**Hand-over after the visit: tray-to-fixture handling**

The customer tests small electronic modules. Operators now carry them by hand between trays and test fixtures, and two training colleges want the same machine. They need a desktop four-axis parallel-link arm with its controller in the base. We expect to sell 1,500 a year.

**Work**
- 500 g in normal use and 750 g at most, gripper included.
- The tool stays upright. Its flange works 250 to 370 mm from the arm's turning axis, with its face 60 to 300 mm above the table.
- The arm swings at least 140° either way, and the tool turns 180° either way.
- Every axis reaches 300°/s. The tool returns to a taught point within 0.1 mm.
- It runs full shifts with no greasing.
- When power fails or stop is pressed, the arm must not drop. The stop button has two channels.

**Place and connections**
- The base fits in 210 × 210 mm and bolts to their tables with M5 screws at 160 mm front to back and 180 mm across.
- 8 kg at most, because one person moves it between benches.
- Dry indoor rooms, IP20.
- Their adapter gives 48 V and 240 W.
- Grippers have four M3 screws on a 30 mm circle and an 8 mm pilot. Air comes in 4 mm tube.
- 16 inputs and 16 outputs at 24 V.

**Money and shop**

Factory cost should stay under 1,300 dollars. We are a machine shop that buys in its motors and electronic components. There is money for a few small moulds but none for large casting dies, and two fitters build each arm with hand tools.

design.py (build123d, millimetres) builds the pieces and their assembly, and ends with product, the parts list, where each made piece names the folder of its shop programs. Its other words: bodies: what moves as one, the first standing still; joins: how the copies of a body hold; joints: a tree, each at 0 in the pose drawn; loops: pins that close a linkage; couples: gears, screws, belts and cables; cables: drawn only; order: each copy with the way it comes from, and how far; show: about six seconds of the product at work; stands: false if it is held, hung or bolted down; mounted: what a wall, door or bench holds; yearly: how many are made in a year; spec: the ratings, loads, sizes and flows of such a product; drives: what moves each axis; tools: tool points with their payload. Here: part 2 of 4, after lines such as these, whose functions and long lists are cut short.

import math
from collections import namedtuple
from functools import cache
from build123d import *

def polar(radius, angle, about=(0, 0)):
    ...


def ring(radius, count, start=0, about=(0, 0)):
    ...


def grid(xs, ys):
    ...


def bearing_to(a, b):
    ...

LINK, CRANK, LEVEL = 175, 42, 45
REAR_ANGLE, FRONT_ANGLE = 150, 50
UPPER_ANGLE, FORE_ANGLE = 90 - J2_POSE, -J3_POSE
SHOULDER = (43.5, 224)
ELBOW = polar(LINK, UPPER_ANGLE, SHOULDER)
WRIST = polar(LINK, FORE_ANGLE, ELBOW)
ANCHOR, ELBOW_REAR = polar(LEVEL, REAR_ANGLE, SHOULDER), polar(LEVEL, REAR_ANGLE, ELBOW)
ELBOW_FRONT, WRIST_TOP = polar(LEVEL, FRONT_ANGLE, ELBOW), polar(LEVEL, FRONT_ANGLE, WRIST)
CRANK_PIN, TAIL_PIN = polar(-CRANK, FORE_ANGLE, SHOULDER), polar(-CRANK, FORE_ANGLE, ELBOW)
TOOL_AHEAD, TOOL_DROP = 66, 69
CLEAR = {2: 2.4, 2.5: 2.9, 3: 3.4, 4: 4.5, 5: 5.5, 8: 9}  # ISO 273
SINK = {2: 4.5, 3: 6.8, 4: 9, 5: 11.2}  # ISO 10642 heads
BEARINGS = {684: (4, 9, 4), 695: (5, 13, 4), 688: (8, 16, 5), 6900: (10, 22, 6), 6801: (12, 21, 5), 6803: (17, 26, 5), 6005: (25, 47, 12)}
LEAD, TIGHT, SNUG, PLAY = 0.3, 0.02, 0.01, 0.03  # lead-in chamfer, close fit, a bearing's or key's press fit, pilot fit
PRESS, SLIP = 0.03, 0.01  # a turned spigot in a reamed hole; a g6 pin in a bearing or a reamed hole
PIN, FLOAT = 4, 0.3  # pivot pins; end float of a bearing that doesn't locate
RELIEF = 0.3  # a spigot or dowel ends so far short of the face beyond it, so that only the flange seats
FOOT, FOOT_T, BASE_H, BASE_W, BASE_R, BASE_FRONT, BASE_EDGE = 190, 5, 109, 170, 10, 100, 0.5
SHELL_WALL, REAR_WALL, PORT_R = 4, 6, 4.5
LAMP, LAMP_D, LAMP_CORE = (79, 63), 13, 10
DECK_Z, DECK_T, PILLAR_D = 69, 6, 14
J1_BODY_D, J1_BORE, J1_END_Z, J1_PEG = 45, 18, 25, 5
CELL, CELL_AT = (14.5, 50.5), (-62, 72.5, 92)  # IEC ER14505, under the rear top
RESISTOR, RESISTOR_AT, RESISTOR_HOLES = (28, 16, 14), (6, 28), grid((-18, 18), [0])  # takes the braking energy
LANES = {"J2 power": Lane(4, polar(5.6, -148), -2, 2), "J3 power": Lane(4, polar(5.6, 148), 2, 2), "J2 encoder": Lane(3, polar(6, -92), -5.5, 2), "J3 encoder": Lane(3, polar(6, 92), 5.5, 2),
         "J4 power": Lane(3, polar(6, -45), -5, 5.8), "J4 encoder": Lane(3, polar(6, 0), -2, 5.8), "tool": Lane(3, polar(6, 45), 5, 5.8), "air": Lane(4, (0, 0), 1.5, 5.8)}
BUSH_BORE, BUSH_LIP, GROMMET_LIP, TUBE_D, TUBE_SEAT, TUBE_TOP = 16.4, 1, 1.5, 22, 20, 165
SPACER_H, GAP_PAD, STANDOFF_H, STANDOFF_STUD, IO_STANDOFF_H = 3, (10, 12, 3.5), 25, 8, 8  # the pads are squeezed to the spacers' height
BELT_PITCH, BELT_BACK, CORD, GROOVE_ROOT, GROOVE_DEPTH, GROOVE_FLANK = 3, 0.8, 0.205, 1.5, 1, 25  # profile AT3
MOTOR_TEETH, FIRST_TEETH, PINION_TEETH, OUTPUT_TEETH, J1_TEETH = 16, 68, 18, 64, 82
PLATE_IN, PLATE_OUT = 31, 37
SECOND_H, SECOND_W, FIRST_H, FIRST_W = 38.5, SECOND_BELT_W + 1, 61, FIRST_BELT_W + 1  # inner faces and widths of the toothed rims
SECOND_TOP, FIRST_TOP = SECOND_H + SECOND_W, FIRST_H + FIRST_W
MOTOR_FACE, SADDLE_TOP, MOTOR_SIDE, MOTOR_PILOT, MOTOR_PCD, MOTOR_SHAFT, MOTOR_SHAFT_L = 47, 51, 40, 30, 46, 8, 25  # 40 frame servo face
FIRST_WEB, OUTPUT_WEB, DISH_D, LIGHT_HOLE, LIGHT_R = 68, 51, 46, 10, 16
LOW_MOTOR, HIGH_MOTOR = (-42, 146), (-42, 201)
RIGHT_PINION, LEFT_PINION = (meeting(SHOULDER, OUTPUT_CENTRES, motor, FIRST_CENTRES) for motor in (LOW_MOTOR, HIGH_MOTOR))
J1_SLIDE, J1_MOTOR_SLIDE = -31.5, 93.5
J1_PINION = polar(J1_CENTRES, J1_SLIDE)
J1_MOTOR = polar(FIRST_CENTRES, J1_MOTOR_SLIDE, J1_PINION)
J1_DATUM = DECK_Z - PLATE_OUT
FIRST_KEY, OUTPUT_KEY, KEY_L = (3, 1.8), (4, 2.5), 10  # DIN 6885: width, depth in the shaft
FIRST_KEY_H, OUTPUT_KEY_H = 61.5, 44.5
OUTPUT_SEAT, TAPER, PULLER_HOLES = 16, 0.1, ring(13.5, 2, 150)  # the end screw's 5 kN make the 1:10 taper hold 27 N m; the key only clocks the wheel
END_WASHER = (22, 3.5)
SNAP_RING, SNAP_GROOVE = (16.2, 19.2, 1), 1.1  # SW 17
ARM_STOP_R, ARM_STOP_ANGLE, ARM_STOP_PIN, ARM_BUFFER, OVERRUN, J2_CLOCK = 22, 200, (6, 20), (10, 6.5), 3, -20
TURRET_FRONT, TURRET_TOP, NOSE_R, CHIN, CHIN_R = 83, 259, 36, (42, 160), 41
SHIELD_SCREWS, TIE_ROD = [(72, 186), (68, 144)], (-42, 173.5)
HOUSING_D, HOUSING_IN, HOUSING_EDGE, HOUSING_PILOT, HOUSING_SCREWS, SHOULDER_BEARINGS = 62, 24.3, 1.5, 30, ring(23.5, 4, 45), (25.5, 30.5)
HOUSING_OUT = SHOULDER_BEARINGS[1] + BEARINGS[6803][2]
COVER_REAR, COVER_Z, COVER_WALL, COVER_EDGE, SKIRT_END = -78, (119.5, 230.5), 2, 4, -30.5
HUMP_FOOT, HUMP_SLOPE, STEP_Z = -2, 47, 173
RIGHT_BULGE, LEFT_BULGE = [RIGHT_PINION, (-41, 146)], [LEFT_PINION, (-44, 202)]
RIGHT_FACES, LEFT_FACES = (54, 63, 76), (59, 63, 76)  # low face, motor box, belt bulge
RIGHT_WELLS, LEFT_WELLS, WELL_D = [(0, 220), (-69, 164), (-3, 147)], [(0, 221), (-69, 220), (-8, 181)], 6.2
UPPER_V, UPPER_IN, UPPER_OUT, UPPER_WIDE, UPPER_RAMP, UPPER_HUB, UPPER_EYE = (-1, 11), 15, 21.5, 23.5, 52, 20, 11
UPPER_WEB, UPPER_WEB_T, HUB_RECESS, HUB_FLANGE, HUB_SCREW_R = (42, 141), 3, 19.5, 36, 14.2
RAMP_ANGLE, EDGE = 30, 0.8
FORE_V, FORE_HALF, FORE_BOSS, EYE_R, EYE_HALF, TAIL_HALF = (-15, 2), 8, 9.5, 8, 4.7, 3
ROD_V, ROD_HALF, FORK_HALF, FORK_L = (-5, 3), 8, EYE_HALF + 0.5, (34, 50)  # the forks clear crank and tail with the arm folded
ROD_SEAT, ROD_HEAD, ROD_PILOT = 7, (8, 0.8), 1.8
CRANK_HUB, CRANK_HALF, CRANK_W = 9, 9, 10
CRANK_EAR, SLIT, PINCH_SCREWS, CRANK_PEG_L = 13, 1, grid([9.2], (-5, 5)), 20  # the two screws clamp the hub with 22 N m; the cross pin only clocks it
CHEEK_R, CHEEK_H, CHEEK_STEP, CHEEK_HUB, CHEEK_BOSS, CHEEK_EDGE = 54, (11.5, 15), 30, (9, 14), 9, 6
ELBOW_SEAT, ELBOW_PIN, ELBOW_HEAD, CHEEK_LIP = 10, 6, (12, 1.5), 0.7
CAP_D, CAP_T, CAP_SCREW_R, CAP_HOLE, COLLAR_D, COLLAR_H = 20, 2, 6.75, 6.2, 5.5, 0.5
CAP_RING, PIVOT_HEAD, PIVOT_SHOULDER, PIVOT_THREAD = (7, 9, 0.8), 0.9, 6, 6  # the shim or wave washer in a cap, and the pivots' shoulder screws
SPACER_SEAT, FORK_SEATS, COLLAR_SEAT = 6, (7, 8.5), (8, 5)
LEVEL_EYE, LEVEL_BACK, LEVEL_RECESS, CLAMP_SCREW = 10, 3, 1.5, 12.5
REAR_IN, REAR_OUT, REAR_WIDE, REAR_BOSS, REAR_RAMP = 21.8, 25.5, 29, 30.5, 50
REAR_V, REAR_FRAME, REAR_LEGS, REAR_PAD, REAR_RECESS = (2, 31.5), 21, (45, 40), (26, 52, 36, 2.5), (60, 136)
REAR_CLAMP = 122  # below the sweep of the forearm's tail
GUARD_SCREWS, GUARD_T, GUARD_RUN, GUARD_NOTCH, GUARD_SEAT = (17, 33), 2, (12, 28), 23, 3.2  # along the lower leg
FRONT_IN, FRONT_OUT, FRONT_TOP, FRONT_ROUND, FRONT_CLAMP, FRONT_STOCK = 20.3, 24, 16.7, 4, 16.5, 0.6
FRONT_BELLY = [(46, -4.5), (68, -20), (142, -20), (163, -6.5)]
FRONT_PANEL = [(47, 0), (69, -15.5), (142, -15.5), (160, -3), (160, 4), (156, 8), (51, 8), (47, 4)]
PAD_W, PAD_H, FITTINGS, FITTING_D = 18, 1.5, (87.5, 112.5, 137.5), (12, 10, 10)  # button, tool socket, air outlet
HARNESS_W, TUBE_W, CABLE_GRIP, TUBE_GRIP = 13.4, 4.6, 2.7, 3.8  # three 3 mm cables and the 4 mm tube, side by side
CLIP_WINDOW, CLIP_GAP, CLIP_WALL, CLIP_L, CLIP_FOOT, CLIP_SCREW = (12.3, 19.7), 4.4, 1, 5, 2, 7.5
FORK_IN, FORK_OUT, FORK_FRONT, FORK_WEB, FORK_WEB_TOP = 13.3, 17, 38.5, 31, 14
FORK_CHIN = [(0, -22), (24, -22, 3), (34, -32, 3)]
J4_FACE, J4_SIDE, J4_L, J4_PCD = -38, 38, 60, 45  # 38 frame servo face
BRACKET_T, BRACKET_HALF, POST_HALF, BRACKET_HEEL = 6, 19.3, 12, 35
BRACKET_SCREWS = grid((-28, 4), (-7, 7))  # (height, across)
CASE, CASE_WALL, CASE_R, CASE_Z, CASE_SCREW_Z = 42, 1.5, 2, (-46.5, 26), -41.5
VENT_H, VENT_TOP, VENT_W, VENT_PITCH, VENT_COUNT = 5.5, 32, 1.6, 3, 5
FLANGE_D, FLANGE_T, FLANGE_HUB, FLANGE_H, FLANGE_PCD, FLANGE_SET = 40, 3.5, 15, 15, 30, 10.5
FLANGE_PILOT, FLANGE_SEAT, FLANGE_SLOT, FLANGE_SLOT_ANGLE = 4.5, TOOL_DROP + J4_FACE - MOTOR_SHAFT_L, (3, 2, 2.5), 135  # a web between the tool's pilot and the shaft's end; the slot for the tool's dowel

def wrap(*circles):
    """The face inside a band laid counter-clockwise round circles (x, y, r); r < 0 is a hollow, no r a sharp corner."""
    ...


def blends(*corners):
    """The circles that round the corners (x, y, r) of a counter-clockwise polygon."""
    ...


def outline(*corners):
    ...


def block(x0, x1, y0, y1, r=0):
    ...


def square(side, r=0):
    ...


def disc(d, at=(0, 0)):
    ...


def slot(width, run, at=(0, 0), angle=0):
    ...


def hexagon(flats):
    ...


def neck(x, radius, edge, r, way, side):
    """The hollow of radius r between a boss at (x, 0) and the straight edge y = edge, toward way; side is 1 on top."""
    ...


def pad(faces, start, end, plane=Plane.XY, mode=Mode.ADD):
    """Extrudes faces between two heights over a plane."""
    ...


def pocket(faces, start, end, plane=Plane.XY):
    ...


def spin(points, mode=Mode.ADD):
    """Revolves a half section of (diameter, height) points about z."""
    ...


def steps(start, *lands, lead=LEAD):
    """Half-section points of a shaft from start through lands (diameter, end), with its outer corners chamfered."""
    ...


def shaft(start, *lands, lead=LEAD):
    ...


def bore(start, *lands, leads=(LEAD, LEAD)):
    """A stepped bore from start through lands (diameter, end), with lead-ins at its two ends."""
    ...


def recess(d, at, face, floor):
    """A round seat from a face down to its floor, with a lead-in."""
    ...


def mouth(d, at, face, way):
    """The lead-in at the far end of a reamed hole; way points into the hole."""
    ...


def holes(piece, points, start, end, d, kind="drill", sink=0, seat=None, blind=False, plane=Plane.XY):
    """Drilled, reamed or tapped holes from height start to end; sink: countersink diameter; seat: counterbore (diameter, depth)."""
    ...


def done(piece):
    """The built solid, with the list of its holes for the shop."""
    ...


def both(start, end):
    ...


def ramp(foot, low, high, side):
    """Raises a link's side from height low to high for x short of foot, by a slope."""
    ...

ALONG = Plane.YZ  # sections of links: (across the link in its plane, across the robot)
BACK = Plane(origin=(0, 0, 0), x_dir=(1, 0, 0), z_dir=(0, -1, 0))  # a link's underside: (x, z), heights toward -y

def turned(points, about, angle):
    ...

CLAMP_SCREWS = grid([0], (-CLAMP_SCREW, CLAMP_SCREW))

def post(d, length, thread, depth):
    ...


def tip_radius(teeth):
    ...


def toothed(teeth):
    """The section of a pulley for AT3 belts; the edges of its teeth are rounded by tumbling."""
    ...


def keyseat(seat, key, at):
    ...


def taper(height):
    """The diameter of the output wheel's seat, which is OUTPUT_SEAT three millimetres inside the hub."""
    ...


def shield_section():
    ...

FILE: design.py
@cache
def make_front_shield():
    with BuildPart() as p:
        pad(shield_section(), -PLATE_IN, PLATE_IN)
        for start, end in both(PLATE_IN, PLATE_IN - 8):
            holes(p, SHIELD_SCREWS, start, end, 4, "tap", blind=True)
    return done(p)


@cache
def make_tie_rod():
    return post(10, 2 * PLATE_IN, 4, 8)


@cache
def make_shoulder_housing():
    with BuildPart() as p:
        shaft(HOUSING_IN, (HOUSING_D, PLATE_IN), (HOUSING_PILOT - PLAY, HOUSING_OUT - RELIEF), lead=0.5)
        spin([(HOUSING_D - 2 * HOUSING_EDGE, HOUSING_IN), (HOUSING_D, HOUSING_IN), (HOUSING_D, HOUSING_IN + HOUSING_EDGE)], Mode.SUBTRACT)
        bore(HOUSING_IN, (23, SHOULDER_BEARINGS[0]), (BEARINGS[6803][1] - SNUG, HOUSING_OUT - RELIEF), leads=(0, LEAD))
        holes(p, HOUSING_SCREWS, PLATE_IN, HOUSING_IN, 3, "tap")
        holes(p, [(ARM_STOP_R, 0)], PLATE_IN, HOUSING_IN, ARM_STOP_PIN[0] + TIGHT, "ream")
    return done(p)


SHAFT_END, TIP_BEARING, EAR_BEARING = OUTPUT_WEB - 0.5, UPPER_IN + 0.2, UPPER_IN + 1
GROOVE_TOP = HOUSING_OUT + SNAP_RING[2]


def output_shaft(piece, blank, start, *lands):
    """Lands that end in a collar, the shoulder bearings' seat with its snap ring groove, and the wheel's taper."""
    seat, foot, tip = BEARINGS[6803][0], SECOND_H - 0.6, SHAFT_END - LEAD
    shaft(start, *lands, (19.5, SHOULDER_BEARINGS[0]), (seat, foot))
    spin([(0, foot), (taper(foot), foot), (taper(tip), tip), (taper(tip) - 2 * LEAD, SHAFT_END), (0, SHAFT_END)])
    holes(piece, [(0, 0)], SHAFT_END, SHAFT_END - 11, 5, "tap", blind=True)
    if not blank:
        spin([(d, GROOVE_TOP - drop) for d, drop in ((SNAP_RING[0], 0), (SNAP_RING[0], SNAP_GROOVE), (seat, SNAP_GROOVE), (seat, 0))], Mode.SUBTRACT)
        keyseat(OUTPUT_SEAT, OUTPUT_KEY, OUTPUT_KEY_H)


@cache
def make_j2_shaft(blank=False):
    """Bolted into the upper arm's left ear."""
    _, outer, width = BEARINGS[688]
    with BuildPart() as p:
        output_shaft(p, blank, TIP_BEARING, (BEARINGS[6801][1] - PLAY, HUB_RECESS), (HUB_FLANGE, UPPER_WIDE))
        bore(TIP_BEARING, (outer - SNUG, TIP_BEARING + width), (13, TIP_BEARING + width + 0.8), leads=(LEAD, 0))
        holes(p, ring(HUB_SCREW_R, 4, 45), UPPER_WIDE, HUB_RECESS, CLEAR[3], sink=SINK[3])
    return done(p)


@cache
def make_j3_shaft(blank=False):
    """Located by its own shoulder bearings."""
    seat, _, width = BEARINGS[6801]
    with BuildPart() as p:
        output_shaft(p, blank, -TIP_BEARING - 4.8, (BEARINGS[688][0] - SLIP, FLOAT - TIP_BEARING), (10.4, 1 - UPPER_IN), (seat - SLIP, EAR_BEARING + width + FLOAT), (14.5, UPPER_WIDE))
        holes(p, [(0, 0)], -seat / 2, seat / 2, PIN - TIGHT, "ream", plane=Plane.YZ)
    return done(p)


@cache
def make_anchor_pin(blank=False):
    with BuildPart() as p:
        shaft(REAR_BOSS - 4.5, (PIN - SLIP, REAR_BOSS + 0.2), (COLLAR_D, PLATE_IN + 0.4), (6 + TIGHT, PLATE_OUT - 1), (10, PLATE_OUT + 1.5), lead=0.2)
        if not blank:
            pocket([block(3.5, 6, -6, 6), block(-6, -3.5, -6, 6)], PLATE_OUT, PLATE_OUT + 1.5)
    return done(p)


COVER_DRAFT, COVER_SEAM = 1.5, 0.1
FRONT_LEAN, CROWN_LEAN, BULGE_LEAN, BULGE_R = 0.21, 0.03, 0.11, (40.5, 21)


def cover_section(height, wall):
    """The cover's outline at a height: front and crown lean in, the other walls have only their draft."""
    rise = height - PLATE_OUT
    inset, out = wall + rise * math.tan(math.radians(COVER_DRAFT)), max(rise, 0)
    rear, low, back, front, top = COVER_REAR + inset, COVER_Z[0] + inset, COVER_Z[1] - inset, TURRET_FRONT - inset - out * FRONT_LEAN, TURRET_TOP - inset - out * CROWN_LEAN
    slope = math.radians(HUMP_SLOPE)
    hump = lambda z: HUMP_FOOT + inset / math.sin(slope) + (z - COVER_Z[1]) / math.tan(slope)
    corners = (rear, low, 6.5 - wall), (front, low, CHIN_R + 1 - wall), (front, top, NOSE_R - inset - out * FRONT_LEAN), (hump(top), top, 24 - wall), (hump(back), back, 6 + wall), (rear, back, 6.5 - wall)
    return Pos(0, 0, height) * outline(*corners)


def crowned(sections, edge):
    """A ruled body through sections, its top edge rounded."""
    with BuildPart() as p:
        loft(sections, ruled=True)
        fillet(p.faces().sort_by(Axis.Z)[-1].edges(), edge)
    return p.part


def cover_body(side, wall=0):
    """The outside of a cover, or with wall its room; built for the right side, and mirrored for the left."""
    low, box, bulge = (h - wall for h in (RIGHT_FACES if side > 0 else LEFT_FACES))
    centres, draft = RIGHT_BULGE if side > 0 else LEFT_BULGE, math.tan(math.radians(COVER_DRAFT))
    belt = lambda h: Pos(0, 0, h) * wrap(*[(*at, r - wall - (h - PLATE_OUT) * BULGE_LEAN) for at, r in zip(centres, BULGE_R)])
    with BuildPart() as p:
        add(crowned([cover_section(h, wall) for h in (-1 - wall, PLATE_OUT, box if side > 0 else low)], COVER_EDGE - wall))
        if side > 0:  # the face steps down beside the lower motor's shaft
            notch = [(low, STEP_Z + wall - 0.3, 2 + wall), (box + 6, STEP_Z + wall + 0.7), (box + 6, COVER_Z[0] - 5), (low, COVER_Z[0] - 5)]
            pocket(outline(*[(z, h, *r) for h, z, *r in notch]), COVER_REAR - 5, centres[1][0] + 25, Plane.YZ)
        else:  # a box stands over the lower motor's tail
            tail = lambda h, i: Pos(0, 0, h) * block(COVER_REAR + 1 + i, centres[0][0] - 8 - i, COVER_Z[0] + 1 + i, STEP_Z - i, 6 - wall)
            add(crowned([tail(h, wall + (h - low + 8) * draft) for h in (low - 8, box)], COVER_EDGE - 1 - wall))
        add(crowned([belt(PLATE_OUT + 9), belt(bulge)], COVER_EDGE - wall))
    return p.part


def cover_wells(side, wall=0):
    """The sunk seats of the cover's screws, or with wall the bosses round them."""
    top, floor = LEFT_FACES[2] + 2, PLATE_OUT + (0 if wall else COVER_WALL)
    with BuildPart() as p:
        with Locations(*[(*at, floor) for at in (RIGHT_WELLS if side > 0 else LEFT_WELLS)]):
            Cone(WELL_D / 2 + wall, WELL_D / 2 + wall + (top - floor) * math.tan(math.radians(1)), top - floor, align=(Align.CENTER, Align.CENTER, Align.MIN))
            if not wall:
                Cylinder(CLEAR[3] / 2, COVER_WALL, align=(Align.CENTER, Align.CENTER, Align.MAX))
    return p.part


def cover_side(reach=400):
    """All that lies outside the cover's rim: it meets its fellow behind the ears, and lies on the side plate ahead of them."""
    with BuildPart() as p:
        pad(outline((-reach, COVER_SEAM), (SKIRT_END - 1.5, COVER_SEAM), (SKIRT_END, PLATE_OUT), (reach, PLATE_OUT), (reach, reach), (-reach, reach)), -reach, reach, Plane.XZ)
    return p.part


BOSS_WALL = 1.4


def cover(side):
    with BuildPart() as p:
        add(cover_body(side))
        add(cover_body(side, COVER_WALL) - cover_wells(side, BOSS_WALL), mode=Mode.SUBTRACT)
        add(cover_wells(side), mode=Mode.SUBTRACT)
        add(cover_side(), mode=Mode.INTERSECT)
        if side < 0:
            mirror(about=Plane.XY, mode=Mode.REPLACE)
    return done(p)


@cache
def make_right_cover():
    return cover(1)


@cache
def make_left_cover():
    return cover(-1)


# ================================================================ arm
def upper_arm_section(stock=0):
    """Two flanges and the web between their lower edges."""
    reach, web = UPPER_HUB + 1, (UPPER_V[0], UPPER_V[0] + UPPER_WEB_T)
    half = [(web[1], UPPER_IN, 1), (reach, UPPER_IN), (reach, UPPER_WIDE + stock), (-reach, UPPER_WIDE + stock), (-reach, UPPER_IN), (web[0], UPPER_IN)]
    return outline(*half, *[(v, -z, *r) for v, z, *r in half[::-1]])


@cache
def make_upper_arm():
    low, high = UPPER_V
    with BuildPart() as p:
        pad(wrap((0, 0, UPPER_HUB), neck(0, UPPER_HUB, low, 6.5, 1, -1), neck(LINK, UPPER_EYE, low, 6.5, -1, -1), (LINK, 0, UPPER_EYE), neck(0, UPPER_HUB, high, 12, 1, 1)), -UPPER_WIDE, UPPER_WIDE)
        pad(upper_arm_section(1), -UPPER_HUB - 1, LINK + UPPER_EYE + 1, ALONG, Mode.INTERSECT)
        pocket([block(-2 * UPPER_HUB, UPPER_WEB[0], -UPPER_IN, UPPER_IN, 4.2), block(UPPER_WEB[1], LINK + 2 * UPPER_EYE, -UPPER_IN, UPPER_IN, 4.2)], -UPPER_HUB, UPPER_HUB, BACK)
        for side in (1, -1):
            ramp(UPPER_RAMP, UPPER_OUT, UPPER_WIDE, side)
        pocket(disc(HUB_FLANGE + 0.4), -UPPER_WIDE, -HUB_RECESS)
        bore(-HUB_RECESS, (BEARINGS[6801][1], 0), (BEARINGS[6801][1] - 2, EAR_BEARING), (BEARINGS[6801][1] - SNUG, UPPER_WIDE))
        holes(p, ring(HUB_SCREW_R, 4, -45 - J2_CLOCK), -HUB_RECESS, -UPPER_IN, 3, "tap")
        holes(p, [(LINK, 0)], UPPER_OUT, -UPPER_OUT, ELBOW_SEAT, "ream", seat=(ELBOW_HEAD[0] + 0.5, ELBOW_HEAD[1] + 0.9))
        mouth(ELBOW_SEAT, (LINK, 0), -UPPER_OUT, 1)
    return done(p)


def eye(x):
    """A boss for two 695 bearings side by side, with a lip to stop on."""
    _, outer, width = BEARINGS[695]
    pad(Pos(x, 0) * Rot(0, 0, 180 * (x > 0)) * disc(2 * EYE_R), -EYE_HALF, EYE_HALF)
    pocket(disc(outer - 2, (x, 0)), -EYE_HALF, EYE_HALF)
    recess(outer - SNUG, (x, 0), EYE_HALF, -width)


@cache
def make_crank():
    w, r = CRANK_W / 2, 5.5
    ear = [(CRANK_HUB - 1, CRANK_EAR - 1, 1), (1 - CRANK_HUB, CRANK_EAR - 1, 1)]
    with BuildPart() as p:
        pad(wrap((0, 0, CRANK_HUB), neck(0, CRANK_HUB, -w, r, 1, -1), neck(CRANK, EYE_R, -w, r, -1, -1), (CRANK, 0, EYE_R), neck(CRANK, EYE_R, w, r, -1, 1), (CRANK_HUB + r, w + r, -r), *ear), -TAIL_HALF, TAIL_HALF)
        pad(wrap((0, 0, CRANK_HUB), *ear), -CRANK_HALF, CRANK_HALF)
        bore(-CRANK_HALF, (BEARINGS[6801][0] + TIGHT, CRANK_HALF))
        eye(CRANK)
        pocket(block(-SLIT / 2, SLIT / 2, 0, CRANK_EAR), -CRANK_HALF, CRANK_HALF)
        holes(p, PINCH_SCREWS, -CRANK_HUB, CRANK_HUB, 3, "tap", seat=(CLEAR[3], CRANK_HUB), plane=Plane.YZ)
        holes(p, [(0, 0)], -CRANK_HUB, CRANK_PEG_L - CRANK_HUB, PIN + TIGHT, "ream", sink=PIN + 2 * LEAD, blind=True, plane=Plane.YZ)
    return done(p)


def break_sides(piece):
    chamfer([edge for face in piece.faces().sort_by(Axis.Z)[::len(piece.faces()) - 1] for edge in face.outer_wire().edges()], EDGE)


@cache
def make_drive_rod():
    low, high = ROD_V
    with BuildPart() as p:
        pad(wrap((0, 0, EYE_R), neck(0, EYE_R, low, 5.5, 1, -1), neck(LINK, EYE_R, low, 5.5, -1, -1), (LINK, 0, EYE_R), neck(LINK, EYE_R, high, 5.5, -1, 1), neck(0, EYE_R, high, 5.5, 1, 1)), -ROD_HALF, ROD_HALF)
        break_sides(p)
        pocket([block(-2 * EYE_R, FORK_L[0], -FORK_HALF, FORK_HALF, 3.2), block(LINK - FORK_L[1], LINK + 2 * EYE_R, -FORK_HALF, FORK_HALF, 3.2)], -EYE_R, EYE_R, BACK)
        holes(p, [(0, 0), (LINK, 0)], ROD_HALF, -ROD_HALF, ROD_SEAT, "ream", seat=(ROD_HEAD[0] + 0.1, ROD_HEAD[1]))
        for x in (0, LINK):
            mouth(ROD_SEAT, (x, 0), -ROD_HALF, 1)
        holes(p, ring(5.6, 3, 50), ROD_HALF, ROD_HALF - 1.5, 1.6, blind=True)
    return done(p)


@cache
def make_rod_pin():
    """Pressed into the rod's right ear up to its head; its screw draws the bush and both inner rings against its shoulder."""
    seat, _, width = BEARINGS[695]
    tip = 0.2 - width - ROD_PILOT
    with BuildPart() as p:
        shaft(tip, (seat - SLIP, width), (ROD_SEAT + PRESS, ROD_HALF - ROD_HEAD[1]), (ROD_HEAD[0], ROD_HALF), lead=0.2)
        holes(p, [(0, 0)], tip, ROD_HALF, 3, "tap")
    return done(p)


@cache
def make_eye_bush():
    """Slides in the rod's left ear and carries the pin's tip. It is"""
    seat, _, width = BEARINGS[695]
    with BuildPart() as p:
        shaft(-ROD_HALF, (ROD_SEAT - SLIP, -width), lead=0.2)
        bore(-ROD_HALF, (CLEAR[3], -width - ROD_PILOT), (seat, -width), leads=(0, 0.2))
    return done(p)


@cache
def make_forearm():
    low, high = FORE_V
    _, outer, width = BEARINGS[688]
    heel, boss = (2, low + EYE_R, EYE_R), (0, 0, FORE_BOSS)
    with BuildPart() as p:
        pad(wrap(heel, (LINK - 2, low + EYE_R, EYE_R), (LINK, 0, FORE_BOSS), neck(LINK, FORE_BOSS, high, 5.5, -1, 1), neck(0, FORE_BOSS, high, 5.5, 1, 1), boss), -FORE_HALF, FORE_HALF)
        break_sides(p)
        pad(wrap((-CRANK, 0, EYE_R), heel, boss), -TAIL_HALF, TAIL_HALF)
        pocket(block(20, LINK - 20, 2.5 - FORE_HALF, FORE_HALF - 2.5, 4.2), 3 - high, -low, BACK)
        eye(-CRANK)
        pocket(disc(outer - 2), -FORE_HALF, FORE_HALF)
        for face, floor in both(FORE_HALF, FORE_HALF - width):
            recess(outer - SNUG, (0, 0), face, floor)
        holes(p, [(LINK, 0)], FORE_HALF, -FORE_HALF, COLLAR_SEAT[0], "ream", sink=COLLAR_SEAT[0] + 2 * LEAD)
        mouth(COLLAR_SEAT[0], (LINK, 0), -FORE_HALF, 1)
    return done(p)


def pivot_hole(piece, at, face, through=None):
    """The pilot and thread of a levelling pivot's shoulder screw, in a collar that faces away from the middle plane."""
    inward, pilot = -math.copysign(1, face), PIVOT_SHOULDER - BEARINGS[684][2]
    holes(piece, [at], face, face + inward * (pilot + 0.3), PIN, "ream", sink=PIN + 0.4, blind=True)
    holes(piece, [at], face, through or face + inward * (pilot + PIVOT_THREAD + 1), 3, "tap", blind=not through)

REAR_COLLAR, FRONT_COLLAR, WRIST_COLLAR = (face - BEARINGS[684][2] for face in (REAR_OUT, FRONT_OUT, FORK_OUT))  # what the pivots' inner rings bear on


def cheek(side):
    """One cheek of the elbow plate: a sector about the elbow, with a boss at each levelling pivot."""
    rear, front = polar(LEVEL, REAR_ANGLE), polar(LEVEL, FRONT_ANGLE)
    with BuildSketch() as shape:
        add(wrap((0, 0, CHEEK_EDGE), (*front, CHEEK_EDGE), (0, CHEEK_R - 10, 1), (*rear, CHEEK_EDGE)))
        add(Face(Wire([Edge.make_line((0, 0), polar(CHEEK_R, FRONT_ANGLE)), Edge.make_circle(CHEEK_R, start_angle=FRONT_ANGLE, end_angle=REAR_ANGLE), Edge.make_line(polar(CHEEK_R, REAR_ANGLE), (0, 0))])))
        add([disc(2 * CHEEK_BOSS, rear), disc(2 * CHEEK_BOSS, front), disc(2 * LEVEL_EYE)])
        fillet([v for v in shape.vertices() if 5 < math.hypot(v.X, v.Y) < LEVEL - 2], 3.2)
    with BuildPart() as p:
        pad(shape.face(), side * CHEEK_H[0], side * CHEEK_H[1])
        pocket(disc(2 * CHEEK_STEP), side * CHEEK_HUB[1], side * CHEEK_H[1])
        pad(disc(2 * LEVEL_EYE), side * (CHEEK_HUB[0] - CHEEK_LIP), side * CHEEK_H[0])
        pocket(disc(BEARINGS[688][1] - 2), 0, side * CHEEK_HUB[1])
        recess(BEARINGS[688][1] - SNUG, (0, 0), side * CHEEK_HUB[1], side * CHEEK_HUB[0])
        for at, collar in ((rear, REAR_COLLAR), (front, FRONT_COLLAR)):
            pad(disc(2 * CHEEK_BOSS, at), side * CHEEK_H[1], side * (collar - COLLAR_H))
        pad(disc(COLLAR_D, rear), side * (REAR_COLLAR - COLLAR_H), side * REAR_COLLAR)
        pivot_hole(p, rear, side * REAR_COLLAR, side * CHEEK_H[0])
        holes(p, [front], side * (FRONT_COLLAR - COLLAR_H), side * CHEEK_H[0], SPACER_SEAT, "ream")
        mouth(SPACER_SEAT, front, side * CHEEK_H[0], side)
    return done(p)


@cache
def make_right_cheek():
    return cheek(1)


@cache
def make_left_cheek():
    return cheek(-1)


def channel(outer, inner, top, low, corner, back=LEVEL_BACK):
    half = [(top, outer, corner), (low, outer), (low, inner), (top - back, inner, 1)]
    return outline(*half[:1], *half[1:], *[(v, -z, *r) for v, z, *r in half[::-1]])


PIVOT_MOUTH = BEARINGS[684][1] + 2 * LEAD


def cap_seat(piece, at, outer, inner, start):
    """The bore through both walls in which a pivot's outer rings slide, and the threads for its caps."""
    holes(piece, [at], outer, -outer, BEARINGS[684][1] + SLIP, "ream", sink=PIVOT_MOUTH)
    mouth(BEARINGS[684][1] + SLIP, at, -outer, 1)
    for a, b in both(outer, inner):
        holes(piece, ring(CAP_SCREW_R, 3, start, at), a, b, 2, "tap")


REAR_CAP, FRONT_CAPS, WRIST_CAP = 90, (60, 0), 30  # where each cap's first screw stands


def rear_link_section(stock=0):
    return channel(REAR_BOSS + stock, REAR_IN, REAR_V[1] + REAR_PAD[3], -LEVEL_EYE - 1, 0.5, LEVEL_BACK + REAR_PAD[3])


def leg(end, edge, v):
    """Where the outer (edge 1) or inner (-1) edge of the rear link's lower (end 0) or upper (1) leg crosses v."""
    a = math.radians(REAR_LEGS[end])
    run = v / math.tan(a) - edge * LEVEL_EYE / math.sin(a)
    return (LINK - run if end else run, v)


@cache
def make_rear_link():
    (low, back), (pad_from, pad_to, pad_w, pad_h) = REAR_V, REAR_PAD
    belly = blends((*leg(0, -1, -5),), (*leg(0, -1, low), 5.5), (*leg(1, -1, low), 5.5), leg(1, -1, -5))[1:3]
    with BuildPart() as p:
        pad(wrap((0, 0, LEVEL_EYE), *belly, (LINK, 0, LEVEL_EYE), leg(1, 1, back), leg(0, 1, back)), -REAR_WIDE, REAR_WIDE)
        for side in (1, -1):
            ramp(REAR_RAMP, REAR_OUT, REAR_WIDE, side)
            pocket(outline(leg(0, -1, -3), leg(1, -1, -3), (*leg(1, -1, REAR_FRAME), 5.5), (*leg(0, -1, REAR_FRAME), 5.5)), side * (REAR_OUT - LEVEL_RECESS), side * REAR_WIDE)
        pad(disc(2 * LEVEL_EYE), -REAR_BOSS, REAR_BOSS)
        pad(block(pad_from, pad_to, -pad_w / 2, pad_w / 2, 4), -back, -back - pad_h, BACK)
        pad(rear_link_section(1), -2 * LEVEL_EYE, LINK + 2 * LEVEL_EYE, ALONG, Mode.INTERSECT)
        pocket(block(*REAR_RECESS, -14, 14, 6.5), -back, 0.6 - back, BACK)
        cap_seat(p, (LINK, 0), REAR_OUT, REAR_IN, REAR_CAP)
        for side in (1, -1):
            pocket(disc(BEARINGS[684][1] - 2), side * REAR_IN, side * REAR_BOSS)
            recess(BEARINGS[684][1] - SNUG, (0, 0), side * REAR_BOSS, side * (REAR_BOSS - BEARINGS[684][2]))
            holes(p, [polar(run, REAR_LEGS[0]) for run in GUARD_SCREWS], side * REAR_WIDE, side * REAR_IN, CLEAR[2], seat=(5, GUARD_SEAT))
        holes(p, grid([REAR_CLAMP], (-CLAMP_SCREW, CLAMP_SCREW)), 0.6 - back, LEVEL_BACK - back, 2.5, "tap", plane=BACK)
    return done(p)


GUARD_BACK, GUARD_EDGE = LEVEL_EYE - 0.5, -4


def guard_side(top=GUARD_BACK):
    start, end = GUARD_RUN
    return wrap((start + 1, GUARD_EDGE + 1, 1), (GUARD_SCREWS[1], 0, -GUARD_EDGE), (end, GUARD_BACK - 2 * GUARD_T - 0.5), (end, top), (start, top))


def guard_notch():
    return block(0, GUARD_NOTCH, -ROD_HALF - 2.2, ROD_HALF + 2.2, 2)


@cache
def make_cable_guard():
    """Backs the cables in the rear link's lower leg."""
    t = GUARD_T
    half = [(GUARD_BACK, REAR_IN, 2 * t), (GUARD_EDGE, REAR_IN), (GUARD_EDGE, REAR_IN - t), (GUARD_BACK - t, REAR_IN - t, t)]
    with BuildPart() as p:
        pad(outline(*half, *[(v, -z, *r) for v, z, *r in half[::-1]]), GUARD_RUN[0], 2 * GUARD_RUN[1], ALONG)
        pad(guard_side(), -REAR_IN, REAR_IN, mode=Mode.INTERSECT)
        pocket(guard_notch(), -GUARD_BACK, t - GUARD_BACK, BACK)
        for start, end in both(REAR_IN, REAR_IN - t):
            holes(p, grid(GUARD_SCREWS, [0]), start, end, 2, "tap")
    return done(p)


def front_link_section():
    """A channel with a rib along its back, from which the fittings' pad is cut, and with stock on its walls, which are milled to width."""
    low = FRONT_BELLY[1][1] - 1
    with BuildSketch() as s:
        add(channel(FRONT_OUT, FRONT_IN, FRONT_TOP, low, FRONT_ROUND))
        add([block(low, FRONT_TOP - FRONT_ROUND - 1, *sorted(wall)) for wall in both(FRONT_OUT - 1, FRONT_OUT + FRONT_STOCK)])
        add(block(FRONT_TOP - 1, FRONT_TOP + PAD_H, -PAD_W / 2 - 0.5, PAD_W / 2 + 0.5))
    return s.face()


@cache
def make_front_link():
    belly = blends((0, FRONT_BELLY[0][1]), *[(*c, 5.5) for c in FRONT_BELLY], (LINK, FRONT_BELLY[-1][1]))[1:-1]
    chin = neck(LINK, LEVEL_EYE, FRONT_BELLY[-1][1], 3.2, -1, -1)
    with BuildPart() as p:
        pad(wrap((0, 0, LEVEL_EYE), neck(0, LEVEL_EYE, FRONT_BELLY[0][1], 3.2, 1, -1), *belly[:3], chin, (LINK, 0, LEVEL_EYE), (LINK - LEVEL_EYE, FRONT_TOP), (LEVEL_EYE, FRONT_TOP)), -FRONT_OUT, FRONT_OUT)
        pad(slot(PAD_W, FITTINGS[2] - FITTINGS[0], (FITTINGS[1], 0)), -FRONT_TOP, -FRONT_TOP - PAD_H, BACK)
        pad(front_link_section(), -2 * LEVEL_EYE, LINK + 2 * LEVEL_EYE, ALONG, Mode.INTERSECT)
        for start, end in both(FRONT_OUT, FRONT_OUT - LEVEL_RECESS):
            pocket(outline(*[(*c, 3.2) for c in FRONT_PANEL]), start, end)
        for x, start in zip((0, LINK), FRONT_CAPS):
            cap_seat(p, (x, 0), FRONT_OUT, FRONT_IN, start)
        for x, d in zip(FITTINGS, FITTING_D):
            holes(p, [(x, 0)], -FRONT_TOP - PAD_H, LEVEL_BACK - FRONT_TOP, d, "tap", plane=BACK)
        holes(p, grid([FRONT_CLAMP], (-CLAMP_SCREW, CLAMP_SCREW)), -FRONT_TOP, LEVEL_BACK - FRONT_TOP, 2.5, "tap", plane=BACK)
    return done(p)


CLAMP_T = 5.6


@cache
def make_cable_clamp():
    with BuildPart() as p:
        pad(block(-4, 4, -CLAMP_SCREW - 4, CLAMP_SCREW + 4, 1), 0, CLAMP_T)
        pocket(block(-5, 5, -HARNESS_W / 2, HARNESS_W / 2), 0, CABLE_GRIP)
        pocket(block(-5, 5, -HARNESS_W / 2, TUBE_W - HARNESS_W / 2), 0, TUBE_GRIP)
        holes(p, CLAMP_SCREWS, 0, CLAMP_T, CLEAR[2.5])
    return done(p)


def cap(depth):
    """Bears on a pivot bearing's outer ring only: through a shim on the left, and on the right through a wave washer that takes up the widths' scatter."""
    with BuildPart() as p:
        spin([(0, 0), (CAP_D, 0), (CAP_D, CAP_T - LEAD), (CAP_D - 2 * LEAD, CAP_T), (0, CAP_T)])
        bore(0, (CAP_RING[1] + 0.1, CAP_RING[2]), (CAP_HOLE, depth), leads=(0.2, 0))
        holes(p, ring(CAP_SCREW_R, 3), CAP_T, 0, CLEAR[2], sink=SINK[2])
    return done(p)


@cache
def make_open_cap():
    return cap(CAP_T)


@cache
def make_closed_cap():
    return cap(PIVOT_HEAD + 0.3)


ELBOW_PIN_END = CHEEK_HUB[1] + 4


@cache
def make_elbow_sleeve():
    """The hollow axle on which forearm, shims and cheeks are built up as one, 2 narrower than the upper arm's fork. It is"""
    seat, _, width = BEARINGS[688]
    end, collar = CHEEK_HUB[1] - 0.2, FORE_HALF - width
    with BuildPart() as p:
        shaft(-end, (seat - SLIP, -collar), (ELBOW_SEAT + 0.4, collar), (seat - SLIP, end), lead=0.2)
        holes(p, [(0, 0)], -end, end, ELBOW_PIN, "ream", sink=ELBOW_PIN + 2 * LEAD)
    return done(p)


@cache
def make_elbow_pin():
    """Pressed into the left ear up to its head; its shoulder places the elbow's inner rings."""
    with BuildPart() as p:
        shaft(-UPPER_OUT - ELBOW_HEAD[1], (ELBOW_HEAD[0], -UPPER_OUT), (ELBOW_SEAT + PRESS, -CHEEK_HUB[1]), (ELBOW_PIN - SLIP, ELBOW_PIN_END), lead=0.2)
        holes(p, [(0, 0)], ELBOW_PIN_END, ELBOW_PIN_END - 8, 3, "tap", blind=True)
    return done(p)


@cache
def make_elbow_washer():
    """Its hub slides in the right ear, so that the screw clamps the inner rings whatever the fork's width."""
    top = UPPER_OUT - 0.5
    with BuildPart() as p:
        shaft(CHEEK_HUB[1], (ELBOW_SEAT - SLIP, top - ELBOW_HEAD[1]), (ELBOW_HEAD[0], top), lead=0.2)
        bore(CHEEK_HUB[1], (ELBOW_PIN, ELBOW_PIN_END + 1), (CLEAR[3], top), leads=(LEAD, 0))
    return done(p)


def axle(*lands):
    """Lands (diameter, end) between the two collars of a front link's pivot."""
    with BuildPart() as p:
        shaft(-FRONT_COLLAR, (COLLAR_D, COLLAR_H - FRONT_COLLAR), *lands, (COLLAR_D, FRONT_COLLAR), lead=0.1)
        for face in (FRONT_COLLAR, -FRONT_COLLAR):
            pivot_hole(p, (0, 0), face)
    return done(p)


@cache
def make_elbow_spacer():
    """Both cheeks are pressed on it up to its shoulders."""
    return axle((SPACER_SEAT + PRESS, -CHEEK_H[0]), (7.5, CHEEK_H[0]), (SPACER_SEAT + PRESS, FRONT_COLLAR - COLLAR_H))


@cache
def make_wrist_spacer():
    """Pressed through the fork from the right, up to the left cheek."""
    return axle((FORK_SEATS[0] + PRESS, -FORK_IN), (8, FORK_IN), (FORK_SEATS[1] + PRESS, FRONT_COLLAR - COLLAR_H))


@cache
def make_wrist_collar():
    """Its spigot is pressed into the forearm."""
    foot = FORE_HALF - COLLAR_SEAT[1]
    with BuildPart() as p:
        shaft(foot, (COLLAR_SEAT[0] + PRESS, FORE_HALF), (16, WRIST_COLLAR - COLLAR_H), (COLLAR_D, WRIST_COLLAR), lead=0.1)
        pivot_hole(p, (0, 0), WRIST_COLLAR, foot)
    return done(p)


# ================================================================ wrist
def fork_section(stock=0):
    """Seen from above: two cheeks and the web at their front."""
    reach = FRONT_COLLAR - COLLAR_H + stock
    half = [(FORK_FRONT + stock, reach), (-LEVEL_EYE - 1.5, reach), (-LEVEL_EYE - 1.5, FORK_IN), (FORK_WEB, FORK_IN, 2)]
    return outline(*half, *[(x, -z, *r) for x, z, *r in half[::-1]])


@cache
def make_wrist_fork():
    top, r, boss = polar(LEVEL, FRONT_ANGLE), LEVEL_EYE + 0.5, FRONT_COLLAR - COLLAR_H
    brow, heel = FORK_FRONT - top[0], FORK_CHIN[2][0]
    chin = blends(*FORK_CHIN, (heel, J4_FACE))[1:3]
    with BuildPart() as p:
        pad(wrap((0, 0, r), (*polar(r + 2.2, -98), -2.2), *FORK_CHIN[:1], *chin, (heel, J4_FACE), (FORK_FRONT, J4_FACE), (*top, brow), (*polar(r + 3.2, 98), -3.2)), -FORK_OUT, FORK_OUT)
        pad(disc(2 * brow, top), -boss, boss)
        pad(fork_section(1), 2 * J4_FACE, -2 * J4_FACE, BACK, Mode.INTERSECT)
        pocket(block(FORK_WEB_TOP, 2 * LEVEL, -FORK_IN, FORK_IN, 4.2), 0, FORK_FRONT + 1, ALONG)
        cap_seat(p, (0, 0), FORK_OUT, FORK_IN, WRIST_CAP)
        holes(p, [top], boss, -boss, FORK_SEATS[0], "ream")
        holes(p, [top], boss, FORK_IN, FORK_SEATS[1], "ream", sink=FORK_SEATS[1] + 2 * LEAD)
        holes(p, BRACKET_SCREWS, FORK_FRONT, FORK_WEB, 3, "tap", plane=ALONG)
    return done(p)


def bracket_section():
    front, toe, low = FORK_FRONT + BRACKET_T, TOOL_AHEAD + BRACKET_HALF - 0.4, J4_FACE - BRACKET_T
    return outline((BRACKET_HEEL, low), (toe, low), (toe, J4_FACE), (front, J4_FACE), (front, CASE_Z[1]), (FORK_FRONT, CASE_Z[1]), (FORK_FRONT, J4_FACE), (BRACKET_HEEL, J4_FACE))


J4_SCREWS = ring(J4_PCD / 2, 4, 45)


@cache
def make_motor_bracket():
    front = FORK_FRONT + BRACKET_T
    with BuildPart() as p:
        pad(bracket_section(), -BRACKET_HALF, BRACKET_HALF)
        for start, end in both(POST_HALF, BRACKET_HALF):
            pocket(block(FORK_FRONT - 1, front + 1, J4_FACE, CASE_Z[1]), start, end)
        pocket(block(FORK_WEB_TOP + 1, CASE_Z[1] + 5, -6, 6, 3.2), FORK_FRONT, front, ALONG)  # cable way
        pocket(disc(MOTOR_PILOT + PLAY, (TOOL_AHEAD, 0)), -J4_FACE, BRACKET_T - J4_FACE, BACK)
        holes(p, turned(J4_SCREWS, (TOOL_AHEAD, 0), 0), BRACKET_T - J4_FACE, -J4_FACE, CLEAR[3], plane=BACK)
        holes(p, BRACKET_SCREWS, front, FORK_FRONT, CLEAR[3], sink=SINK[3], plane=ALONG)
        for start, end in both(BRACKET_HALF, MOTOR_PILOT / 2 - 0.1):
            holes(p, [(TOOL_AHEAD, CASE_SCREW_Z)], start, end, 2, "tap")
    return done(p)


def case_section():
    return Face(square(CASE, CASE_R).outer_wire(), [square(CASE - 2 * CASE_WALL, CASE_R - CASE_WALL).outer_wire()])


@cache
def make_wrist_housing():
    """Stands on the J4 axis, heights from the wrist pivot."""
    inner = CASE / 2 - CASE_WALL
    with BuildPart() as p:
        pad(case_section(), *CASE_Z)
        foot, way = J4_FACE + 1.2, 6
        pocket(outline((-inner, CASE_Z[0] - 5), (inner, CASE_Z[0] - 5), (inner, foot, 1.6), (way, foot), (way, CASE_Z[1] - 3.5, 3.2), (-way, CASE_Z[1] - 3.5, 3.2), (-way, foot), (-inner, foot, 1.6)),
               -CASE / 2, 1 - inner, Plane.YZ)  # for the bracket's foot and the cables
        for start, end in both(CASE / 2, inner):
            holes(p, [(0, CASE_SCREW_Z)], start, end, CLEAR[2] - 0.2, sink=SINK[2], plane=Plane.XZ)
    return done(p)


VENT_LAND, VENT_WALL, VENT_POST = 0.8, 1.5, 2.6


def vent_body():
    with BuildPart() as p:
        loft([Pos(0, 0, z) * square(side, r) for z, side, r in ((0, CASE, CASE_R), (VENT_LAND, CASE - 0.05, CASE_R), (VENT_H, VENT_TOP, 1))], ruled=True)
        pocket(square(VENT_TOP - 2, 0.5), VENT_H - 0.4, VENT_H)
    return p.part


def vent_slots():
    """Ten slots in each slope, in two groups."""
    with BuildPart() as p:
        for along in (way * (2 + VENT_PITCH * k) for k in range(VENT_COUNT) for way in (1, -1)):
            cut = lambda z, grow: Pos(0, 0, z) * block(VENT_TOP / 2 + 0.8 - grow, CASE / 2 - 1.8 + grow, along - VENT_W / 2 - grow, along + VENT_W / 2 + grow)
            one = Solid.make_loft([cut(0, 0.05).outer_wire(), cut(VENT_H, -0.05).outer_wire()], ruled=True)
            with PolarLocations(0, 4):
                add(one)
    return p.part


@cache
def make_vent_cap():
    inner = CASE - 2 * CASE_WALL
    with BuildPart() as p:
        add(vent_body())
        loft([square(inner - 0.4, 0.5), Pos(0, 0, VENT_H - 0.4 - VENT_WALL) * square(VENT_TOP - 1, 0.5)], ruled=True, mode=Mode.SUBTRACT)
        reach = inner / 2 - 0.05 - VENT_POST / 2
        pad([Pos(x, y) * square(VENT_POST, 0.5) for x, y in grid((-reach, reach), (-reach, reach))], -2.5, 1.9)  # corner pegs
        add(vent_slots(), mode=Mode.SUBTRACT)
    return done(p)


@cache
def make_tool_flange(blank=False):
    """Its web is screwed against the shaft's end; the set screw takes the torque, on the shaft's flat."""
    with BuildPart() as p:
        shaft(0, (FLANGE_D, FLANGE_T), (FLANGE_HUB, FLANGE_H), lead=0.4)
        bore(0, (MOTOR_SHAFT + SNUG, FLANGE_PILOT), (CLEAR[3], FLANGE_SEAT), (MOTOR_SHAFT + SNUG, FLANGE_H))  # the lower bore is the tool's H7 pilot
        if not blank:
            pocket(slot(*FLANGE_SLOT[:2], polar(FLANGE_PCD / 2, FLANGE_SLOT_ANGLE), FLANGE_SLOT_ANGLE), 0, FLANGE_SLOT[2])
        holes(p, ring(FLANGE_PCD / 2, 4), 0, FLANGE_T, 3, "tap")
        holes(p, [(0, FLANGE_SET)], -FLANGE_HUB / 2, -MOTOR_SHAFT / 2 + 0.4, 3, "tap", plane=Plane.YZ)
    return done(p)


# ================================================================ bought parts, to their catalogue sizes
def solid_of(*profiles):
    with BuildPart() as p:
        for points in profiles:
            spin(points)
    return p.part


def screw(head, d, length, flats, socket):
    """head: its half section from the shank upward; socket: the hexagon's floor."""
    with BuildPart() as p:
        spin([(0, -length), (0.8 * d, -length), (d, 0.1 * d - length), *head, (0, head[-1][1])])
        pocket(hexagon(flats), socket, head[-1][1])
    return p.part


@cache
def cap_screw(d, length):  # ISO 4762
    across, flats = {2: (3.8, 1.5), 2.5: (4.5, 2), 3: (5.5, 2.5), 4: (7, 3), 8: (13, 6)}[d]
    return screw([(d, 0), (across, 0), (across, 0.9 * d), (0.9 * across, d)], d, length, flats, 0.45 * d)


@cache
def button_screw(d, length):  # ISO 7380
    return screw([(d, 0), (1.9 * d, 0), (1.9 * d, 0.08 * d), (1.7 * d, 0.24 * d), (1.3 * d, 0.43 * d), (0.8 * d, 0.55 * d)], d, length, {3: 2, 4: 2.5, 5: 3}[d], 0.22 * d)


@cache
def sunk_screw(d, length):  # ISO 10642
    return screw([(d, -0.62 * d), (2.24 * d, 0)], d, length, {2: 1.3, 3: 2, 4: 2.5, 5: 3}[d], -0.44 * d)


@cache
def set_screw(d, length):  # ISO 4026
    return screw([(d, 0)], d, length, d / 2, -0.52 * d)


@cache
def pivot_screw():
    """A low-head shoulder screw, 4 g6, with an M3 thread."""
    return screw([(3, -PIVOT_SHOULDER), *steps(-PIVOT_SHOULDER, (PIN - SLIP, 0), (COLLAR_D, PIVOT_HEAD), lead=0.2)], 3, PIVOT_SHOULDER + PIVOT_THREAD, 2, -0.8)


@cache
def dowel(d, length):  # ISO 2338, ISO 8734
    return solid_of([(0, 0), *steps(0, (d, length), lead=0.1 * d), (0, length)])


@cache
def washer(inner, outer, thick):
    return solid_of([(inner, 0), (outer, 0), (outer, thick), (inner, thick)])


@cache
def end_washer():
    outer, thick = END_WASHER
    return solid_of([(CLEAR[5], 0), (outer, 0), (outer, thick - 0.5), (outer - 1, thick), (SINK[5], thick), (CLEAR[5], thick - (SINK[5] - CLEAR[5]) / 2)])


@cache
def snap_ring():
    with BuildPart() as p:
        add(washer(*SNAP_RING))
        pocket(block(0, SNAP_RING[1], -1.5, 1.5), 0, SNAP_RING[2])
    return p.part


@cache
def inner_ring(number):
    d, outer, width = BEARINGS[number]
    land, edge = d + 0.32 * (outer - d), 0.15 if d < 8 else 0.3
    return solid_of([(d + 2 * edge, 0), (land, 0), (land, width), (d + 2 * edge, width), (d, width - edge), (d, edge)])


@cache
def outer_ring(number):
    d, outer, width = BEARINGS[number]
    inner = d + 0.32 * (outer - d) + 0.4
    return solid_of([(inner, 0), *steps(0, (outer, width)), (inner, width)])


@cache
def key(seat, size, at):  # DIN 6885 A, where it lies on its shaft
    with BuildPart() as p:
        pad(slot(size[0] + SNUG, KEY_L - size[0], (0, at), 90), seat / 2 - size[1], seat / 2 - size[1] + size[0], Plane.YZ)
    return p.part


@cache
def brick(length, width, height, mouths=(), toward=Plane.XY, depth=6):
    """A connector or pad standing on z = 0; mouths are sunk into the face that toward lies in."""
    with BuildPart() as p:
        Box(length, width, height, align=(Align.CENTER, Align.CENTER, Align.MIN))
        if mouths:
            pocket([block(*m) for m in mouths], 0, -depth, toward)
    return p.part


def locknut():  # DIN 981 KM5
    with BuildPart() as p:
        spin([(25, 0), (38, 0), (38, 5), (32, 7), (25, 7)])
        with PolarLocations(19, 4):
            Box(4, 5, 14, mode=Mode.SUBTRACT)
    return p.part


@cache
def panel_nut(d, flats):
    with BuildPart() as p:
        pad(hexagon(flats), 0, 2.5)
        pocket(disc(d), 0, 2.5)
    return p.part


@cache
def standoff(length, stud):
    """Hexagon 5.5, M3 inside, with an M3 stud or tapped right through."""
    with BuildPart() as p:
        pad(hexagon(5.5), 0, length)
        pocket(disc(3), length - 8, length)
        if stud:
            pad(disc(3), -stud, 0)
    return p.part


PLUG, PLUG_Y, MOTOR_THREAD = (10, 12, 9), -8, 8
BRAKE_PLUGS, J1_PLUGS = (-62, -72), (-50, -61)  # behind the motor's face: power, encoder


@cache
def servo(side, length, screws, thread, plugs=()):
    """A servo motor's case with brake and encoder; its face is z = 0 and its shaft points up."""
    with BuildPart() as p:
        pad(square(side, 2), -MOTOR_THREAD - 1, 0)
        pad(outline(*turned([(side / 2, side / 2 - 4), (side / 2 - 4, side / 2)], (0, 0), 0), *[c for a in (90, 180, 270) for c in turned([(side / 2, side / 2 - 4), (side / 2 - 4, side / 2)], (0, 0), a)]), -length, -MOTOR_THREAD - 1)
        pad(disc(MOTOR_PILOT), 0, 2.5)
        pocket(disc(MOTOR_SHAFT + 0.1), -46, 2.5)
        pocket(disc(17), -40.2, -9.8)
        pocket([disc(thread, at) for at in screws], -MOTOR_THREAD, 0)
        for z in plugs:
            pocket(block(PLUG_Y - 4, PLUG_Y + 4, z - 3, z + 3), side / 2 - 4, side / 2, Plane.YZ)
    return p.part


@cache
def rotor(tapped=False):
    with BuildPart() as p:
        shaft(-45.9, (MOTOR_SHAFT, -40), (16, -10), (MOTOR_SHAFT, MOTOR_SHAFT_L))
        pocket(block(MOTOR_SHAFT / 2 - 0.5, MOTOR_SHAFT, -4, 4), 4, MOTOR_SHAFT_L)
        if tapped:
            pocket(disc(3), MOTOR_SHAFT_L - MOTOR_THREAD, MOTOR_SHAFT_L)
    return p.part


def motor_plug():
    with BuildPart() as p:
        pad(block(-PLUG[1] / 2, PLUG[1] / 2, -PLUG[2] / 2, PLUG[2] / 2, 1.5), 0, PLUG[0], Plane.YZ)
        pad(block(-4 - TIGHT, 4 + TIGHT, -3, 3), -4, 0, Plane.YZ)
    return p.part


PULLEY_SET_H = 55


def motor_pulley():
    with BuildPart() as p:
        pad(disc(18), SADDLE_TOP + 1, FIRST_H)
        pad(toothed(MOTOR_TEETH), FIRST_H, FIRST_TOP)
        pad(disc(18), FIRST_TOP, FIRST_TOP + 1)
        pocket(disc(MOTOR_SHAFT), SADDLE_TOP, FIRST_TOP + 1)
        pocket(disc(3, (0, PULLEY_SET_H)), 0, 9, Plane.YZ)
    return p.part


@cache
def belt(large, small, centres, width):
    """A timing belt's back, lying on the tips of both wheels."""
    loop = lambda more: wrap((0, 0, tip_radius(large) + more), (centres, 0, tip_radius(small) + more))
    with BuildPart() as p:
        pad(loop(BELT_BACK), 0.5, 0.5 + width)
        pocket(loop(0), 0.5, 0.5 + width)
    return p.part


def air_fitting(d, below):
    """Push-in bulkhead fitting for 4 mm tube; its hexagon stands on z = 0."""
    with BuildPart() as p:
        pad(hexagon(13), 0, 4)
        shaft(4, (11, 10), (9.5, 12.5), (7, 14.5), (9.5, 16.5), lead=0.5)
        pad(disc(d), -below, 0)
        pocket(disc(4), -below, 16.5)
    return p.part


INLET_TAIL = 18


def air_inlet():
    """The short bulkhead union, its length inside the panel."""
    with BuildPart() as p:
        pad(hexagon(13), 0, 3)
        shaft(3, (7, 4.5), (9.5, 6.5), lead=0.5)
        pad(disc(10), -INLET_TAIL, 0)
        pocket(disc(4), -INLET_TAIL, 6.5)
    return p.part


def cable_bush():
    """Keeps the shaft's turning edge off the cables."""
    return solid_of([(BUSH_BORE + 1.6, -BUSH_LIP), (22, -BUSH_LIP), (22, 0), (J1_BORE - 0.05, 0), (J1_BORE - 0.05, 8), (BUSH_BORE, 8), (BUSH_BORE, 0.8 - BUSH_LIP)])


def grommet():
    """Grips each line where it leaves the harness tube, so that no twist reaches the plugs."""
    with BuildPart() as p:
        shaft(-4.8, (J1_BORE + 0.6, 0), (TUBE_D, GROMMET_LIP), lead=0.2)
        pocket([disc(lane.d, lane.at) for lane in LANES.values()], -4.8, GROMMET_LIP)
    return p.part


def braking_resistor():
    length, width, height = RESISTOR
    with BuildPart() as p:
        pad(block(-length / 2 - 8, length / 2 + 8, -width / 2, width / 2, 2), 0, 2)
        pad(outline((-width / 2, 0), (width / 2, 0), (width / 2, height, 5), (-width / 2, height, 5)), -length / 2, length / 2, Plane.YZ)
        pocket([disc(CLEAR[3], at) for at in RESISTOR_HOLES], 0, 2)
    return p.part


LAMP_L, LAMP_STUD = BASE_H - DECK_Z - STANDOFF_H, 6


def lamp():
    return solid_of([(0, -LAMP_L - LAMP_STUD), (3, -LAMP_L - LAMP_STUD), (3, -LAMP_L), (LAMP_CORE, -LAMP_L), (LAMP_CORE, 0), (0, 0)])


def cell_clip():
    """Its back lies toward +y."""
    back = BASE_W / 2 - SHELL_WALL - CELL_AT[1]
    with BuildPart() as p:
        pad([disc(2 * back - 0.2), block(-7, 7, 4, back)], 0, 16)
        pocket([disc(CELL[0]), block(-6.5, 6.5, -back, 0)], 0, 16)
    return p.part


def turret_clip():
    """Heights count outward from the turret's middle plane, and the lines run along y."""
    half, foot = CLIP_GAP / 2 + CLIP_WALL, PLATE_IN - CLIP_FOOT
    with BuildPart() as p:
        pad(block(-4, CLIP_SCREW + 4, -4, 4, 1), foot, PLATE_IN)
        pad(block(-half, half, -CLIP_L / 2, CLIP_L / 2), CLIP_WINDOW[0] - CLIP_WALL, foot)
        pocket(block(-CLIP_GAP / 2, CLIP_GAP / 2, -CLIP_L, CLIP_L), *CLIP_WINDOW)
        pocket(disc(CLEAR[3], (CLIP_SCREW, 0)), foot, PLATE_IN)
    return p.part


def link_clip():
    """Heights count outward from the link's middle plane, the lines run along x, and its adhesive foot lies on y = 0."""
    low, high = CLIP_WINDOW[0] - CLIP_WALL, CLIP_WINDOW[1] + CLIP_WALL
    with BuildPart() as p:
        pad([block(-10, 10, -CLIP_WALL, 0), block(-CLIP_L / 2, CLIP_L / 2, -CLIP_GAP - 2 * CLIP_WALL, 0)], low, high)
        pocket(block(-CLIP_L, CLIP_L, -CLIP_GAP - CLIP_WALL, -CLIP_WALL), *CLIP_WINDOW)
    return p.part


def round_socket(d, collar, high, below):
    with BuildPart() as p:
        shaft(-below, (d, 0), (collar, 2), (collar - 2, high), lead=0.2)
        pocket(disc(collar - 4), 1, high)
    return p.part


def rocker_switch():
    with BuildPart() as p:
        pad(block(-9.5, 9.5, -6.35, 6.35), -11, 0)
        pad(block(-3.9, 3.9, -2.4, 2.4), -17.1, -11)
        pad(block(-10.5, 10.5, -7.5, 7.5), 0, 2)
        pad(wrap((-8.3, 2), (8.3, 2), (8.3, 5.1), (-8.3, 3)), -5, 5, Plane.XZ)
    return p.part


def terminal(size, ways):
    pitch = 3.5
    mouths = [(pitch * (k - (ways - 1) / 2) - 1.2, pitch * (k - (ways - 1) / 2) + 1.2, y - 1.8, y + 1.8) for k in range(ways) for y in (-3, 3)]
    return brick(*size, tuple(mouths), Plane.XY.offset(size[2]))


def rear_socket(size, *mouths):
    return brick(*size, mouths, Plane(origin=(-size[0] / 2, 0, 0), x_dir=(0, -1, 0), z_dir=(-1, 0, 0)), 10)


POWER_PLUG, SIGNAL_PLUG, SMALL_PLUG, RIBBON_PLUG, SUPPLY_PLUG, RESISTOR_PLUG, CELL_PLUG = (12, 14, 9), (8, 10.5, 5), (8, 9, 5), (33, 6, 7), (10, 14, 10), (8, 9, 9), (5.8, 7.5, 10)

# ================================================================ places
SIDE, FLIP = Plane.XZ.location, Rot(180, 0, 0)  # side view: (x, z), heights toward the right


def link(at, angle=0):
    return SIDE * Pos(*at) * Rot(0, 0, angle)


def pair(place, height, at=(0, 0), turn=0):
    """The right and the left place at a height from the middle, each with z outward."""
    return [place * Pos(*at, height) * Rot(0, 0, turn), place * Pos(*at, -height) * Rot(0, 0, turn) * FLIP]


def spots(places, points, height=0):
    return [place * Pos(*at, height) for place in places for at in points]


def stations(j1, j2, j3, turns=(0, 0, 0)):
    """The same place in the three belt trains, z outward."""
    return [Pos(*j1, J1_DATUM) * Rot(0, 0, turns[0]), link(j2, turns[1]) * FLIP, link(j3, turns[2])]


UPPER, FORE, REAR, FRONT = link(SHOULDER, UPPER_ANGLE), link(ELBOW, FORE_ANGLE), link(ANCHOR, UPPER_ANGLE), link(ELBOW_FRONT, FORE_ANGLE)
CRANK_AT, ROD, PLATE, HAND, GUARD = link(SHOULDER, FORE_ANGLE + 180), link(CRANK_PIN, UPPER_ANGLE), link(ELBOW), link(WRIST), link(ANCHOR, UPPER_ANGLE + REAR_LEGS[0])
TOOL = Pos(WRIST[0] + TOOL_AHEAD, 0, WRIST[1])
PINIONS = stations(J1_PINION, LEFT_PINION, RIGHT_PINION, (J1_SLIDE + 180, bearing_to(LEFT_PINION, SHOULDER), bearing_to(RIGHT_PINION, SHOULDER)))
MOTORS = stations(J1_MOTOR, HIGH_MOTOR, LOW_MOTOR, (J1_MOTOR_SLIDE - 180, 0, 0))
OUTPUTS = [UPPER * FLIP * Rot(0, 0, J2_CLOCK), CRANK_AT]
FIRST_BELTS = stations(J1_PINION, LEFT_PINION, RIGHT_PINION, (J1_MOTOR_SLIDE, bearing_to(LEFT_PINION, HIGH_MOTOR), bearing_to(RIGHT_PINION, LOW_MOTOR)))
SECOND_BELTS = stations((0, 0), SHOULDER, SHOULDER, (J1_SLIDE, bearing_to(SHOULDER, LEFT_PINION), bearing_to(SHOULDER, RIGHT_PINION)))
